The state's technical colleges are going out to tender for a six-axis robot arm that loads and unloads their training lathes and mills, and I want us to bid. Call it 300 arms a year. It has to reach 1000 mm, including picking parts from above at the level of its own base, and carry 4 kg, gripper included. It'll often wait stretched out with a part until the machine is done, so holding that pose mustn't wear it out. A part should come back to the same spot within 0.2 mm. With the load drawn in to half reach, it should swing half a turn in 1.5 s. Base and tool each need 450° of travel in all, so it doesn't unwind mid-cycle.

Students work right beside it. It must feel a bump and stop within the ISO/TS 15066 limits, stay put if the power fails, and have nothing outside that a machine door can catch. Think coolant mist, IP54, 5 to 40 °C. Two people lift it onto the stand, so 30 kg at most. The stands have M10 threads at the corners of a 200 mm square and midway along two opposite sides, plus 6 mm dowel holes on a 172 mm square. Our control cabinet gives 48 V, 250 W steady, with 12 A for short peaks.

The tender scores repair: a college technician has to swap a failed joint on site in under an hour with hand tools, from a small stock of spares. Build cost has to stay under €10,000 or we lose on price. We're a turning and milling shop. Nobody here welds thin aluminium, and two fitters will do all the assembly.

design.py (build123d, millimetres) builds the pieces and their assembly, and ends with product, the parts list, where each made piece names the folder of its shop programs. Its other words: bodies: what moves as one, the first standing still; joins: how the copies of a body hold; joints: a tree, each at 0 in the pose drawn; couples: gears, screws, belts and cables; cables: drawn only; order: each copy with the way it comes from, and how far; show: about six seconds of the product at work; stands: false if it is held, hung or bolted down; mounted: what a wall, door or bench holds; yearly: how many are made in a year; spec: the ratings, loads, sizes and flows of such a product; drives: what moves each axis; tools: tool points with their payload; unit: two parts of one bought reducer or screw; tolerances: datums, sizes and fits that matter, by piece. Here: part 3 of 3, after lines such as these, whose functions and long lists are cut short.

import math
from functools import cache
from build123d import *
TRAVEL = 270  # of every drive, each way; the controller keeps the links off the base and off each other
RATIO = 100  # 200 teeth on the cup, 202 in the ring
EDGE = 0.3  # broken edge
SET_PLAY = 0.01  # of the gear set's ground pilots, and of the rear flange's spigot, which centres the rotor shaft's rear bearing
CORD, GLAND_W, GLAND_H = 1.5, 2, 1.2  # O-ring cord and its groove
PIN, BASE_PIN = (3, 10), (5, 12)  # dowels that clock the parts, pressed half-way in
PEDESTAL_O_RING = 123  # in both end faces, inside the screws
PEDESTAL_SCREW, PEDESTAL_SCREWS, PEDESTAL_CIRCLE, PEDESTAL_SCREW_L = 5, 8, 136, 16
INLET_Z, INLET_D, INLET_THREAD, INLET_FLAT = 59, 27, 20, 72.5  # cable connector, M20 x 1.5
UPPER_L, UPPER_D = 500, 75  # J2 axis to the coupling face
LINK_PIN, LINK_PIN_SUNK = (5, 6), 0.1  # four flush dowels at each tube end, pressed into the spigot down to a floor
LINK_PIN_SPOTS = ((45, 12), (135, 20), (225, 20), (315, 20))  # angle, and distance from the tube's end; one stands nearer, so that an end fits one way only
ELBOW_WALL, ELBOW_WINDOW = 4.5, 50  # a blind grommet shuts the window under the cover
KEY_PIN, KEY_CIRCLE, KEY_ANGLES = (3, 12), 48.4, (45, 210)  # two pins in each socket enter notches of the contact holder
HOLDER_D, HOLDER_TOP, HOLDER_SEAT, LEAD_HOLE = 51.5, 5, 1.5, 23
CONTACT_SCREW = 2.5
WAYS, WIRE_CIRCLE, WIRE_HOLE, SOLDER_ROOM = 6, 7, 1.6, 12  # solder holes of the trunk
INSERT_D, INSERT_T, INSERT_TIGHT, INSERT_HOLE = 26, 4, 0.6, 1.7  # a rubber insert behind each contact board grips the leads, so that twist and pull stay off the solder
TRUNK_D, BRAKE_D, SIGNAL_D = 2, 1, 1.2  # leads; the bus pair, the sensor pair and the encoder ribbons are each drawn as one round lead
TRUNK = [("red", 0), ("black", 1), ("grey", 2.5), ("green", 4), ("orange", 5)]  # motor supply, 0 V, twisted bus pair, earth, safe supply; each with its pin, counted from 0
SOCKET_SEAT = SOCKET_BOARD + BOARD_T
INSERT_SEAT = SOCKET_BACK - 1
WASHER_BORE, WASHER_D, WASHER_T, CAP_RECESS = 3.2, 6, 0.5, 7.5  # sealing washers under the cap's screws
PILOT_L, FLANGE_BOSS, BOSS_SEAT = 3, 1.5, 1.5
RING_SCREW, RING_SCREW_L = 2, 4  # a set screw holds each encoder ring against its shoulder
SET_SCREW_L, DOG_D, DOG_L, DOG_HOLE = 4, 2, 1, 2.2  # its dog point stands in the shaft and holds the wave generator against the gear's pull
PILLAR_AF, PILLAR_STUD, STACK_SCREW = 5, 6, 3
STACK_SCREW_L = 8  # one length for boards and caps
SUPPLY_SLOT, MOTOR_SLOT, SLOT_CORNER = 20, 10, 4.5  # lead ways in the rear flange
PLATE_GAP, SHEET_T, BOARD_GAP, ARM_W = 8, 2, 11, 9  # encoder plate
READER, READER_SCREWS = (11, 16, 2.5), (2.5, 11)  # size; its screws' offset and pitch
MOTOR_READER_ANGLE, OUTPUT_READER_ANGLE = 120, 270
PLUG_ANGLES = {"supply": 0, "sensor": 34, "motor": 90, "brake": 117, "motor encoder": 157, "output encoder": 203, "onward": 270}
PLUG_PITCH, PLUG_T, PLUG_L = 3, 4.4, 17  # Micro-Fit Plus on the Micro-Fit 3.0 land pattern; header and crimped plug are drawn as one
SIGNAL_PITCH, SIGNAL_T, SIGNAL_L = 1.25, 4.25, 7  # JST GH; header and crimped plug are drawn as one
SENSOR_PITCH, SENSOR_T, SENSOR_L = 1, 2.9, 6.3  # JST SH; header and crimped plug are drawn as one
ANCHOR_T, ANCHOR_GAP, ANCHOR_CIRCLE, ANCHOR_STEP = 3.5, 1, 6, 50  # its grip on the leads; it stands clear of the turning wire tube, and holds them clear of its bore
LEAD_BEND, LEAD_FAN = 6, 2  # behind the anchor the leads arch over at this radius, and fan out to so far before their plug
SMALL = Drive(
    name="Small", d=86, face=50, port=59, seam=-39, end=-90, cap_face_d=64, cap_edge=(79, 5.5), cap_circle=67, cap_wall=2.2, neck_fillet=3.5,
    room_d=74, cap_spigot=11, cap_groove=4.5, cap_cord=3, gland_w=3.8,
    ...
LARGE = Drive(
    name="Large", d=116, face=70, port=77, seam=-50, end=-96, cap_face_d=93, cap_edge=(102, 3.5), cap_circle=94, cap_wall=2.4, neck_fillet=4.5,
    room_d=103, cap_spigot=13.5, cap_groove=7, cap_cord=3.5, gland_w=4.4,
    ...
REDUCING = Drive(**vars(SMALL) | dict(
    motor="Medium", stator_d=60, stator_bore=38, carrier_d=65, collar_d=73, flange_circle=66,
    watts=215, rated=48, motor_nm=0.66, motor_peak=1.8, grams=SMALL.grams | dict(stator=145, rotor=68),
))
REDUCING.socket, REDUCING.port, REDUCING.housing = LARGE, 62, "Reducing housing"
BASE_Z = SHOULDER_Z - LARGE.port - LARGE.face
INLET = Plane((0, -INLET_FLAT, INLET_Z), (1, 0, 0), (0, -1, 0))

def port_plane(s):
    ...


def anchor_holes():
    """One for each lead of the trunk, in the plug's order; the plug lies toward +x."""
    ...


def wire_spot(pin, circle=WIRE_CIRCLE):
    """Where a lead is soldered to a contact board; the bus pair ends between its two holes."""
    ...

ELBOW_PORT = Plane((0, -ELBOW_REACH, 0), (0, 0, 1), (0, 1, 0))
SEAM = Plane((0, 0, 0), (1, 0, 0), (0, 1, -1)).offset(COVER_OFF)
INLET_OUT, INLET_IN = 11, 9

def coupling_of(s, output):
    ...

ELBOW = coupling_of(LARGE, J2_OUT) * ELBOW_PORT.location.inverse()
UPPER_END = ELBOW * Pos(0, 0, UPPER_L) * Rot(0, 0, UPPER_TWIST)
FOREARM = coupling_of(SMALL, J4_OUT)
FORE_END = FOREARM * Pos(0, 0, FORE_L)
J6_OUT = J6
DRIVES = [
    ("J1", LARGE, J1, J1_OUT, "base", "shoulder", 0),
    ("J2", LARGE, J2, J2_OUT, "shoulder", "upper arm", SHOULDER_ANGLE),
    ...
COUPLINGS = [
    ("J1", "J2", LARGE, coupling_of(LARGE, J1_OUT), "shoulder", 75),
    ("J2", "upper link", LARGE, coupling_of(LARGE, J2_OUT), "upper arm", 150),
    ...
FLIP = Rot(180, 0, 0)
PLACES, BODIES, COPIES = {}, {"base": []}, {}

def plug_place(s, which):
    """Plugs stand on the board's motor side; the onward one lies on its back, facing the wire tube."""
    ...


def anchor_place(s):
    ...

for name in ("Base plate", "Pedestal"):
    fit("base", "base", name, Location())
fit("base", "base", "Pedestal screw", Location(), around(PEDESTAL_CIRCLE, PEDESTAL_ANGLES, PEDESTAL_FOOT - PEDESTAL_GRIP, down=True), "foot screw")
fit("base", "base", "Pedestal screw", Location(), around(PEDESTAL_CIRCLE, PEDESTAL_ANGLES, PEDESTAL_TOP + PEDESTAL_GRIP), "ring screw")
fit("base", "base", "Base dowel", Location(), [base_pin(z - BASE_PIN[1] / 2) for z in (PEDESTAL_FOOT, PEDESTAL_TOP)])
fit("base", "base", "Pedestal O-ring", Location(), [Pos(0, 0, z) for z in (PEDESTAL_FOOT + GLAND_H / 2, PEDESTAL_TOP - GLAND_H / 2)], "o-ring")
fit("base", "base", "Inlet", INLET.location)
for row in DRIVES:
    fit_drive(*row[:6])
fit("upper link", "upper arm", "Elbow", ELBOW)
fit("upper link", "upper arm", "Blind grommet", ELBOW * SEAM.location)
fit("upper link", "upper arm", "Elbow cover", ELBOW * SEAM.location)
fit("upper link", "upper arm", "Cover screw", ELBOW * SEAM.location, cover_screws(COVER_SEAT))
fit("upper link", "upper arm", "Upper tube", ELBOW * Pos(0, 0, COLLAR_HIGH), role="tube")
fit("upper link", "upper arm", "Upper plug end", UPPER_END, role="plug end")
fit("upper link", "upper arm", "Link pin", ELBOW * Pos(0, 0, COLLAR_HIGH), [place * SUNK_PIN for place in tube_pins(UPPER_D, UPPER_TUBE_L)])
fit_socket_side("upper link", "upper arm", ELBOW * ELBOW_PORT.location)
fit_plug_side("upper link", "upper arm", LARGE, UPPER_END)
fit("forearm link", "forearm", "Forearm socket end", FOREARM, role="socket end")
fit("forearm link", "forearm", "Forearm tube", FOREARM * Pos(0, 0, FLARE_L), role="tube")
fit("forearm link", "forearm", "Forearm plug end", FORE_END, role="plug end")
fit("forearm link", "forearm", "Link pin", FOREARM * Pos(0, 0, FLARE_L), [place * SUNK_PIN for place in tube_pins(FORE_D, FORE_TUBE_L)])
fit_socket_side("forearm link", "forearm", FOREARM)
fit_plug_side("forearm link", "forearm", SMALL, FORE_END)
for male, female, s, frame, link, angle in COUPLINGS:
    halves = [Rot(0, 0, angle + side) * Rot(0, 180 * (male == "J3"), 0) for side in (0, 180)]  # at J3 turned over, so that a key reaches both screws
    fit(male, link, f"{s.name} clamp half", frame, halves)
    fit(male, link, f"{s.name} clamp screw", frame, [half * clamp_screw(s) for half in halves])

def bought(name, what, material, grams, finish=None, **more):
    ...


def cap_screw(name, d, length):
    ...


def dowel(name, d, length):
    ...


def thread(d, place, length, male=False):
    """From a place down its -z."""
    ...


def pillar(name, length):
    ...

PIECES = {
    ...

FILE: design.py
    **bought("Motor plug", "Micro-Fit Plus connector, 3 ways, keyed, 13 A", "PA6", 2, "black plastic"),
    **bought("Brake plug", "JST GH connector, 2 ways, keyed, 1 A", "PA6", 0.2, "white plastic"),
    **bought("Sensor plug", "JST SH connector, 2 ways, keyed, 1 A", "PA6", 0.1, "white plastic"),
    **bought("Lead insert", f"multi-hole insert of an M32 cable gland, {INSERT_D} x {INSERT_T}, for five leads of {TRUNK_D} mm, NBR", "rubber NBR", 2.6, "black rubber"),
    **bought("Encoder plug", "JST GH connector, 6 ways, keyed, 1 A", "PA6", 0.4, "white plastic"),
    **pillar("Board pillar", BOARD_GAP),
    **dowel("Base dowel", *BASE_PIN),
    **dowel("Dowel", *PIN),
    **dowel("Key pin", *KEY_PIN),
    **dowel("Link pin", *LINK_PIN),
    "Ring screw": {"bought": f"ISO4026 M{RING_SCREW}x{RING_SCREW_L}", "finish": "blackened steel"},
    **cap_screw("Pedestal screw", PEDESTAL_SCREW, PEDESTAL_SCREW_L),
    **cap_screw("Cover screw", STACK_SCREW, 10),
    **cap_screw("Cap screw", STACK_SCREW, STACK_SCREW_L),
    **cap_screw("Board screw", STACK_SCREW, STACK_SCREW_L),
    **cap_screw("Holder screw", CONTACT_SCREW, 10),
    **cap_screw("Socket screw", CONTACT_SCREW, 6),
    **cap_screw("Reader screw", 2, 5),
    **bought("Set screw", f"set screw with dog point, ISO 4028 M3 x {SET_SCREW_L + DOG_L}", "steel", 0.2, "blackened steel", threads=[thread(3, Location(), SET_SCREW_L, male=True)]),
    **bought("Sealing washer", f"nylon sealing washer {WASHER_BORE} x {WASHER_D} x {WASHER_T}", "PA6", 0.01, "black plastic"),
    **bought("Blind grommet", f"blind grommet for a {ELBOW_WINDOW} mm hole, NBR", "rubber NBR", 10, "black rubber"),
    "Pedestal O-ring": {"bought": f"ORING {PEDESTAL_O_RING}x{CORD}"},
}


# Joins

def one(module, role, k=0):
    return COPIES[module, role][k]


def drive_joins(joint):
    """Anaerobic sealant closes the grease's last ways out: the cam's bore, its set screw and the output flange's face."""
    pairs = [("stator", 0, "motor carrier", "press"), ("shaft seal", 0, "motor carrier", "press"), ("output seal", 0, "housing", "press"),
             ("ball outer ring", 0, "motor carrier", "press"), ("ball outer ring", 1, "rear flange", "press"),
             ("ball inner ring", 0, "rotor shaft", "press"), ("ball inner ring", 1, "rotor shaft", "press"),
             ("dowel", 0, "motor carrier", "press"), ("tube seal", 0, "wave generator", "press"),
             *((pin, k, seat, "press") for pin, seat in (("spline dowel", "motor carrier"), ("web dowel", "gear ring"), ("output dowel", "output flange")) for k in (0, 1)),
             ("rotor", 0, "rotor shaft", "glue"), ("bush", 0, "encoder plate", "snap"), ("wire tube", 0, "output flange", "glue"),
             ("lead anchor", 0, "drive board", "press"), ("lead insert", 0, "output flange", "press")]
    plugs = COPIES[joint, "plug"] + COPIES[joint, "onward plug"]
    return [[one(joint, a, k), one(joint, b), how] for a, k, b, how in pairs] + [[plug, one(joint, "drive board"), "solder"] for plug in plugs]


def coupling_joins(male, female):
    flanges = [one(male, "plug end" if "link" in male else "output flange"), one(female, {"upper link": "elbow", "forearm link": "socket end"}.get(female, "housing"))]
    return [*([block, one(female, "socket board"), "solder"] for block in COPIES[female, "spring contacts"]),
            *([piece, flanges[1], "press"] for piece in COPIES[female, "key pin"] + COPIES[female, "socket insert"]),
            *([half, flange, "clamp"] for half in COPIES[male, "clamp half"] for flange in flanges)]


def link_joins(link, first):
    """Toughened two-part epoxy, on faces that are bare of anodising, abraded and degreased. It carries the link, also when the brakes close; the dowels back it up."""
    ends = [one(link, first), one(link, "plug end")]
    return [*([one(link, "tube"), end, "glue"] for end in ends), [one(link, "lead insert"), ends[1], "press"],
            *([pin, ends[k // len(LINK_PIN_SPOTS)], "press"] for k, pin in enumerate(COPIES[link, "link pin"])),
            *([pin, one(link, "tube"), "press"] for pin in COPIES[link, "link pin"][::len(LINK_PIN_SPOTS)])]


JOINS = [
    *(join for joint, *_ in DRIVES for join in drive_joins(joint)),
    *(join for male, female, *_ in COUPLINGS for join in coupling_joins(male, female)),
    *([pin, "Pedestal-1", "press"] for pin in COPIES["base", "base dowel"]),
    ["Blind grommet-1", "Elbow-1", "press"],
    *link_joins("upper link", "elbow"),
    *link_joins("forearm link", "socket end"),
]


# Order of assembly

def way(frame, x=0, y=0, z=0):
    return (frame * Pos(x, y, z)).position - frame.position


def put(module, roles, direction=None, travel=40, k=None):
    """One step: the copies that have these roles in a module, or the k-th of each."""
    copies = [c for role in roles.split(", ") for c in ([f"@{module} {role[1:]}"] if role[0] == "@" else COPIES[module, role] if k is None else [one(module, role, k)])]
    return {"put": copies, "from": direction, "travel": travel} if direction else {"put": copies}


def group(module, name, *steps):
    return {"group": f"{module} {name}", "steps": list(steps)}


def socket_group(module, frame):
    return group(module, "contacts", put(module, "socket board"), put(module, "spring contacts", way(frame, z=-1), 10))


def socket_steps(module, frame):
    return [put(module, role, way(frame, z=-1), 25) for role in ("key pin", "socket insert", "@contacts", "socket screw")]


def plug_steps(module, frame):
    return [put(module, role, way(frame, z=1), 25) for role in ("coupling o-ring", "lead insert", "contact holder", "contact board", "holder screw")]


def drive_steps(j, s, frame, output):
    """The stator goes into the hot carrier first. The cam enters cup and ring last, in view.
    The shaft is turned by hand for that, and again while the roller screws are tightened crosswise, with the cup already bolted; the brake goes on afterwards.
    The port's leads are laid in the empty housing, plug and all; the output's are threaded through wire tube and anchor at mid travel, with 3 of slack between the two grips,
    and their crimped contacts then click into the plug.
    The encoder plate is centred by its bush on the wire tube before its pillars are tightened."""
    front, rear, side, capped = way(frame, z=1), way(frame, z=-1), way(frame, x=1), (j, "cap") in COPIES
    port, bearing = frame * port_plane(s).location, "ball outer ring, ball inner ring"
    return [
        group(j, "shaft", put(j, "rotor shaft"), put(j, "rotor", rear, 60)),
        group(j, "end shield", put(j, "rear flange"), put(j, "shim", front, 15), put(j, bearing, front, 15, 1)),
        group(j, "readers", put(j, "encoder plate"), put(j, "bush", rear, 10), put(j, "motor reader", front, 10), put(j, "motor reader screw", front, 10),
              put(j, "output reader", rear, 10), put(j, "output reader screw", rear, 10)),
        group(j, "bearing", put(j, "roller outer ring, roller inner ring"), put(j, "friction shim", rear, 10)),
        group(j, "gear", put(j, "gear ring"), put(j, "circular spline", rear, 15), put(j, "spline o-ring", rear, 15), put(j, "flexspline", rear, 50)),
        group(j, "cartridge", put(j, "motor carrier"), put(j, "stator", rear, 40), put(j, "dowel", rear, 15), put(j, "spline dowel", front, 15),
              put(j, bearing, rear, 50, 0), put(j, "@shaft", rear, 70), put(j, "@end shield", rear, 40),
              put(j, "flange screw", rear), put(j, "shaft seal", front, 30), put(j, "wave generator", front, 25), put(j, "set screw", side, 45),
              put(j, "tube seal", front, 10), put(j, "@gear", front, 30), put(j, "spline screw", front), put(j, "web dowel", front, 15), put(j, "gear o-ring", front, 20)),
        group(j, "output", put(j, "output flange"), put(j, "output dowel", rear, 15), put(j, "wire tube", rear, 20)),
        group(j, "board", put(j, "drive board"), put(j, "plug", front, 10), put(j, "onward plug", rear, 10), put(j, "lead anchor", rear, 10)),
        *([socket_group(j, port)] if capped else []),
        group(j, "drive", put(j, "housing"), *(socket_steps(j, port) if capped else []), put(j, "@cartridge", rear, 120), put(j, "@bearing", front, 30),
              put(j, "cup screw", front), put(j, "roller screw", front), put(j, "brake, brake disc", rear, 30), put(j, "brake screw", rear),
              put(j, "motor ring", rear, 10), put(j, "motor ring screw", side, 15), put(j, "plate pillar, cap pillar" if capped else "plate pillar", rear, 50),
              put(j, "output seal", front, 10), put(j, "@output", front, 150), put(j, "output screw", front, 50),
              put(j, "@readers", rear, 30), put(j, "board pillar", rear, 30), put(j, "output ring", rear, 25), put(j, "output ring screw", side, 15),
              put(j, "@board", rear, 35), put(j, "board screw", rear, 20), *plug_steps(j, output),
              *([put(j, "cap o-ring", rear, 50), put(j, "cap", rear, 55), put(j, "sealing washer", rear, 15), put(j, "cap screw", rear, 20)] if capped else [])),
    ]


def tube_steps(link, frame):
    """The dowels go in while the epoxy is wet. The chamfer of the first at each end draws the tube into line with its hole."""
    pins = [put(link, "link pin", way(frame * Rot(0, 0, angle), x=1), 15, k) for k, (angle, _) in enumerate(2 * LINK_PIN_SPOTS)]
    return [put(link, "tube", way(frame, z=1), 45), put(link, "plug end", way(frame, z=1), 45), *pins]


def link_steps():
    upper, fore, port, outward = "upper link", "forearm link", ELBOW * ELBOW_PORT.location, way(ELBOW * SEAM.location, z=1)
    return [
        socket_group(upper, port),
        group(upper, "module", put(upper, "elbow"), *tube_steps(upper, ELBOW), *socket_steps(upper, port),
              *plug_steps(upper, UPPER_END), put(upper, "blind grommet", outward, 15), put(upper, "elbow cover", outward, 20), put(upper, "cover screw", outward)),
        socket_group(fore, FOREARM),
        group(fore, "module", put(fore, "socket end"), *tube_steps(fore, FOREARM), *socket_steps(fore, FOREARM), *plug_steps(fore, FORE_END)),
    ]


def coupling_steps(male, female, frame, angle):
    """The half of a clamp that lies toward its drive's port goes on first, from the side, and is slid round."""
    ring, axis = frame * Rot(0, 0, angle), way(frame, z=1)
    port = next((way(housing, x=1) for joint, _, housing, *_ in DRIVES[1:] if joint == male), way(ring, x=1))
    along, across = way(ring, x=1).dot(port), way(ring, y=1).dot(port)
    swing, near, sides = round(math.degrees(math.atan(across / along))), int(across < 0), (1, -1)
    slid = {"turn": {"at": frame.position, "axis": axis, "angle": swing}} if swing else {}
    return [put(female, "@module" if "link" in female else "@drive", axis, 20),
            {**put(male, "clamp half", way(ring * Rot(0, 0, swing), y=sides[near]), 70, near), **slid}, put(male, "clamp half", way(ring, y=-sides[near]), 70, 1 - near),
            *(put(male, "clamp screw", way(ring, y=side), 30, k) for k, side in enumerate(sides))]


ORDER = [
    *(step for joint, s, frame, output, *_ in DRIVES for step in drive_steps(joint, s, frame, output)),
    *link_steps(),
    put("base", "pedestal"), put("base", "base dowel", [0, 0, -1], 15, 0), put("base", "base dowel", [0, 0, 1], 15, 1), put("base", "inlet", [0, -1, 0], 20),
    put("base", "o-ring", [0, 0, -1], 15, 0), put("base", "o-ring", [0, 0, 1], 15, 1),
    put("J1", "@drive", [0, 0, 1], 125), put("base", "ring screw", [0, 0, 1], 35),
    put("base", "base plate", [0, 0, -1], 10), put("base", "foot screw", [0, 0, -1], 30),
    *(step for male, female, _, frame, _, angle in COUPLINGS for step in coupling_steps(male, female, frame, angle)),
]


# Leads

LOOP_OUT, LOOP_BACK, LOOP_ANGLES = 62, 47, (30, 75, 120)
LOOP_DROP = 2  # the loop lies this far under the inlet, clear of the rear flange's screws
BOARD_ON_PLUG, BOARD_IN_SOCKET = Pos(0, 0, HOLDER_SEAT), Pos(0, 0, SOCKET_SEAT) * FLIP


def station(body, frame, point, heading):
    return [body, (frame * Pos(*point)).position, way(frame, *heading).normalized()]


def lead(d, colour, *stations):
    return {"d": d, "finish": f"{colour} plastic", "through": list(stations)}


def service_loop(link, frame, k):
    """Out and back round the inside of the pedestal: J1 is plugged in above the rim, and lifts out on these leads."""
    z = INLET_Z - BASE_Z - LOOP_DROP + (k - 2) * (TRUNK_D + 0.2)
    return [station(link, frame * Rot(0, 0, angle), (r, 0, z), (0, turn, 0)) for r, angles, turn in ((LOOP_OUT, LOOP_ANGLES, 1), (LOOP_BACK, LOOP_ANGLES[::-1], -1)) for angle in angles]


def lead_arch(link, s, frame, k, y):
    """From the onward plug, over the back of the board and through the anchor."""
    anchor, hole = frame * anchor_place(s), anchor_holes()[k].position
    entry = (anchor_place(s).inverse() * plug_place(s, "onward") * Pos(0, y, PLUG_L)).position
    corner = entry - Vector(LEAD_FAN, 0)
    inward = Vector(hole.X - corner.X, hole.Y - corner.Y).normalized()
    crest = hole - (inward + Vector(0, 0, 1)) * LEAD_BEND
    slope = inward * LEAD_FAN + Vector(0, 0, crest.Z - entry.Z) / 2
    return [station(link, anchor, point, heading) for point, heading in (
        (entry, (-1, 0, 0)), (corner + slope, slope), (crest, inward), (hole, (0, 0, 1)), (hole + Vector(0, 0, ANCHOR_T), (0, 0, 1)))]


def trunk_leads(joint, s, frame, output, link, moved):
    """From the port to the drive board, and on through the wire tube to the output's contact board."""
    run, top, board = (s.room_d + s.carrier_d) / 4 + EDGE * s.wide_motor, s.board_front + PLUG_L, coupling_of(s, output) * BOARD_ON_PLUG
    for k, (colour, pin) in enumerate(TRUNK):
        y = (pin - (WAYS - 1) / 2) * PLUG_PITCH
        if joint == "J1":
            source = [station(link, INLET.location, (*wire_spot(pin, 8), -INLET_IN), (0, 0, -1)), *service_loop(link, frame, k),
                      station(link, frame, (s.plug_r + 3, y + 6, top + 7 + k), (-0.3, -1, -0.2))]
        else:
            x = math.sqrt(run**2 - y**2)
            source = [station(link, frame * port_plane(s).location * BOARD_IN_SOCKET, (*wire_spot(pin), z), (0, 0, -1)) for z in (0, SOCKET_SEAT - INSERT_SEAT)]
            source += [station(link, frame, (x, y, z), (0, 0, -1)) for z in (-16, s.carrier_rear + 2)]
        yield lead(TRUNK_D, colour, *source, station(link, frame, (s.plug_r, y, top), (0, 0, -1)))
        yield lead(TRUNK_D, colour, *lead_arch(link, s, frame, k, y), station(moved, board, (*wire_spot(pin), -8), (0, 0, 1)), station(moved, board, (*wire_spot(pin), 0), (0, 0, 1)))


def drive_leads(s, frame, link):
    """Motor phases, winding sensor, brake pair and the two encoder ribbons."""
    def at(which, point, heading, turn=0):
        return station(link, frame * Rot(0, 0, PLUG_ANGLES[which] + turn), point, heading)

    down, top, level = (0, 0, -1), s.board_front + SIGNAL_L, s.plate_front + READER[2] / 2
    drop, tail = math.degrees((level - top) / s.plug_r), s.stator_d / 2 - 4.5
    lean = (s.plug_r - tail) / 13
    for k, colour in enumerate(("brown", "black", "grey"), -1):
        yield lead(s.phase_d, colour, at("motor", (tail, 2.5 * k, s.wall_rear - 0.5 - s.stator_l), (lean, 0, -1)),
                   at("motor", (s.plug_r - 0.8, PLUG_PITCH * k, s.flange_rear - 0.5), (lean / 2, 0, -1)), at("motor", (s.plug_r, PLUG_PITCH * k, s.board_front + PLUG_L), down))
    yield lead(SIGNAL_D, "yellow", at("supply", (tail, 4, s.wall_rear - 0.5 - s.stator_l), (lean, 0.1, -1)),
               at("supply", (s.brake_d / 2 + 0.8, SUPPLY_SLOT / 2 - 2, s.flange_rear - 1), (0.2, 0.3, -1)), at("sensor", (s.plug_r, 0, s.board_front + SENSOR_L), down))
    for side, colour in ((-0.5, "red"), (0.5, "blue")):
        yield lead(BRAKE_D, colour, at("brake", (s.brake_d / 2 - 2, side * SIGNAL_PITCH, s.brake_rear), down), at("brake", (s.plug_r, side * SIGNAL_PITCH, top), down))
    reader = frame * Rot(0, 0, MOTOR_READER_ANGLE)
    start, end = Vector(s.reader_r + 4, READER[1] / 2), (Rot(0, 0, PLUG_ANGLES["motor encoder"] - MOTOR_READER_ANGLE) * Pos(s.plug_r, 0)).position
    toward = (end - start).normalized()
    yield lead(SIGNAL_D, "white", *(station(link, reader, p + Vector(0, 0, level), toward) for p in (start, end - toward * (level - top))), at("motor encoder", (s.plug_r, 0, top), down))
    behind, turn = s.plate_rear - READER[2] / 2, OUTPUT_READER_ANGLE - PLUG_ANGLES["output encoder"]
    yield lead(SIGNAL_D, "white", at("output encoder", (s.reader_r + READER[0] / 2, 0, behind), (1, -1, 0), turn), at("output encoder", (s.plug_r, 0, behind + 0.5), (0.1, -1, 0.2), turn - 26),
               at("output encoder", (s.plug_r, 0, level), (0, -1, 0), drop), at("output encoder", (s.plug_r, 0, top), down))


def link_leads(link, socket, plug, bend=0):
    first, last = socket * BOARD_IN_SOCKET, plug * BOARD_ON_PLUG
    for colour, pin in TRUNK:
        corner = [station(link, first, (*wire_spot(pin), -15), (0, 0, -1)), station(link, last, (*wire_spot(pin), bend - UPPER_L), (0, 0, 1))] if bend else []
        yield lead(TRUNK_D, colour, station(link, first, (*wire_spot(pin), 0), (0, 0, -1)), *corner, station(link, last, (*wire_spot(pin), 0), (0, 0, 1)))


# Two rails come from the control cabinet at the inlet, with a common 0 V, earth and the CAN pair, on fine-stranded torsion leads of 1.3 mm2:
#   Motor supply, 48 V, 5.2 A rated, feeds only the bridges; an electronic breaker trips it at 12 A.
#   Safe supply, 48 V, 0.6 A and 1 A while a brake opens, feeds only brakes, gate drivers, controllers and encoders; its breaker trips at 2 A. No motor can feed it back.
#   The trunk goes inlet > J1 board > coupling > J2 board > upper link > J3 > J4 > forearm link > J5 > J6 > tool face.
#   Each board switches the two rails onward, each by an output of its own. With both off it senses the safe pad with 0.05 mA: 4.5 V is a bare face, 0 V a short,
#     2.2 V the 107 k of a module or tool. Only then does the safe supply go on, and the motor supply once that module answers; both go off when it falls silent.
#   The bus transceivers bear 60 V; a suppressor array at each trunk plug stands off as much, and takes static discharges.
#     In plugs and solder holes the bus pair lies between 0 V and earth, and on a coupling 16 away from either rail.
#   Earth has a wide band of its own in each board and meets the drive's metal at one of its screws. The cabinet ends the bus with 60 ohms.
# Stop button (category 1): the cabinet's safety relay has the drives ramp down and hold torque until their brakes have closed; after 0.5 s its timed contacts drop
#   two channels of contactors, which open both rails. The cabinet's buffer carries the same stop through a mains failure.
#   Without the safe supply the gates go dead and all brakes close the fast way, whatever the controllers do.
#   The cabinet's braking chopper (54 V) lies on the arm's side of the contactors. With dead gates a motor gives 44 V at most; the motor rail's parts bear 100 V.
# Freeing the arm: a hold-to-run button on the cabinet gives the safe supply alone, from a buffer, and the panel opens one brake at a time while the motor supply stays off.
# On each drive board, from the safe supply through a fuse: 12 V 0.3 A for the gate drivers, and from that 3.3 V 0.15 A for controller, bus and encoders.
#   Motor: the board's MOSFET bridge, by three phase leads at the motor plug (crest values: large 15 A rated, 18.5 A for 2 s, which is 13 A rms; medium 6.9 and 9.3 A; small 4.2 and 9.3 A).
#     The board's current limit sets the joint's peak torque. The large motor's leads are 1.3 mm2.
#     At top speed each winding gives 44 V between lines. Its NTC: the controller's analogue input, by the pair at the sensor plug.
#   Brake: a fuse of its own and the board's low-side switch, 0.42 A for 0.2 s and then pulsed down to 0.16 A, by the pair at the brake plug.
#     Its freewheel diode has a switch in series, which opens when the safe supply sinks or the controller finds a fault. The coil then empties into a 33 V suppressor,
#     five times as fast: the brake closes within 20 ms, in which the stretched arm sinks 1.5 mm.
#   Motor and output encoder: the controller's SPI, each by a six-way ribbon at its own plug. The motor ring gives the position; the output ring only tells
#     which of its turns the motor is in, to 1.8 degrees, and its reader keeps the count of the joint's own turns.
# With the cap off, a finger reaches each plug from the side; the leads are 10 longer than drawn, for unplugging
CABLES = [
    *(cable for joint, s, frame, output, link, moved, _ in DRIVES for cable in (*trunk_leads(joint, s, frame, output, link, moved), *drive_leads(s, frame, link))),
    *link_leads("upper arm", ELBOW * ELBOW_PORT.location, UPPER_END, bend=40),
    *link_leads("forearm", FOREARM, FORE_END),
]


def motor_fits(s):
    """One fine-bored seat grips the stator and centres the rear flange, whose spigot is a transition fit in it."""
    for name, d, size in (("motor carrier", s.stator_seat, "JS6"), ("rear flange", s.stator_seat - SET_PLAY, "js6")):
        yield f"{s.motor} {name}", {"features": [{"at": [0, -d / 2, s.carrier_rear + FLANGE_BOSS / 2], "size": size}]}


product = {
    "name": "Six-axis modular robot arm, 1000 mm, 4 kg",
    "yearly": 300,
    "pieces": PIECES,
    "bodies": BODIES,
    "joins": JOINS,
    "tolerances": dict(entry for s in (LARGE, REDUCING, SMALL) for entry in motor_fits(s)),
    "joints": [
        *({"name": joint, "type": "hinge", "on": link, "moves": moved, "at": (frame * Pos(0, 0, s.web_front + s.roller_w / 2)).position, "axis": way(frame, z=1),
           "range": [-TRAVEL - angle, TRAVEL - angle]} for joint, s, frame, _, link, moved, angle in DRIVES),
        *({"name": f"{joint} rotor", "type": "hinge", "on": link, "moves": f"{joint} rotor", "at": (frame * Pos(0, 0, s.stack_front)).position, "axis": way(frame, z=1)}
          for joint, s, frame, _, link, *_ in DRIVES),
    ],
    "couples": [{"follows": f"{joint} rotor", "drive": joint, "ratio": -RATIO, "between": [one(joint, "wave generator"), one(joint, "flexspline")], "unit": True} for joint, *_ in DRIVES],
    # Each drive holds the arm stretched out level with its payload within rated torque. Top speed is for light loads.
    # If a winding's NTC reads 120 C, the arm rests on its brakes, without current, until it has cooled
    "drives": [{"joint": joint, "by": [one(joint, "stator"), one(joint, "rotor")], "rated": s.rated, "peak": s.peak, "speed": s.speed, "brake": True} for joint, s, *_ in DRIVES],
    "tools": [{"on": one("J6", "output flange"), "at": coupling_of(SMALL, J6_OUT).position, "payload_kg": 4}],
    "cables": CABLES,
    "order": ORDER,  # each contact board comes with its leads and insert; the steps leave the leads out
    "stands": False,
    "mounted": ["Base plate-1"],
    "show": [
        {"move": {"J2": 5, "J3": -10, "J4": 94, "J5": -25}, "seconds": 1.1},
        {"move": {"J2": -40, "J3": -30, "J5": 10}, "seconds": 1.0},
        {"move": {"J1": -110, "J5": -45, "J6": 270}, "seconds": 1.9},
        {"move": {"J2": -15, "J3": 15, "J4": 40}, "seconds": 1.0},
        {"move": {"J1": 0, "J2": 0, "J3": 0, "J4": 0, "J5": 0, "J6": 0}, "seconds": 1.9},
    ],
    "spec": {"grams": 20000, "volts": 48, "watts": 250, "ip": 54},
}
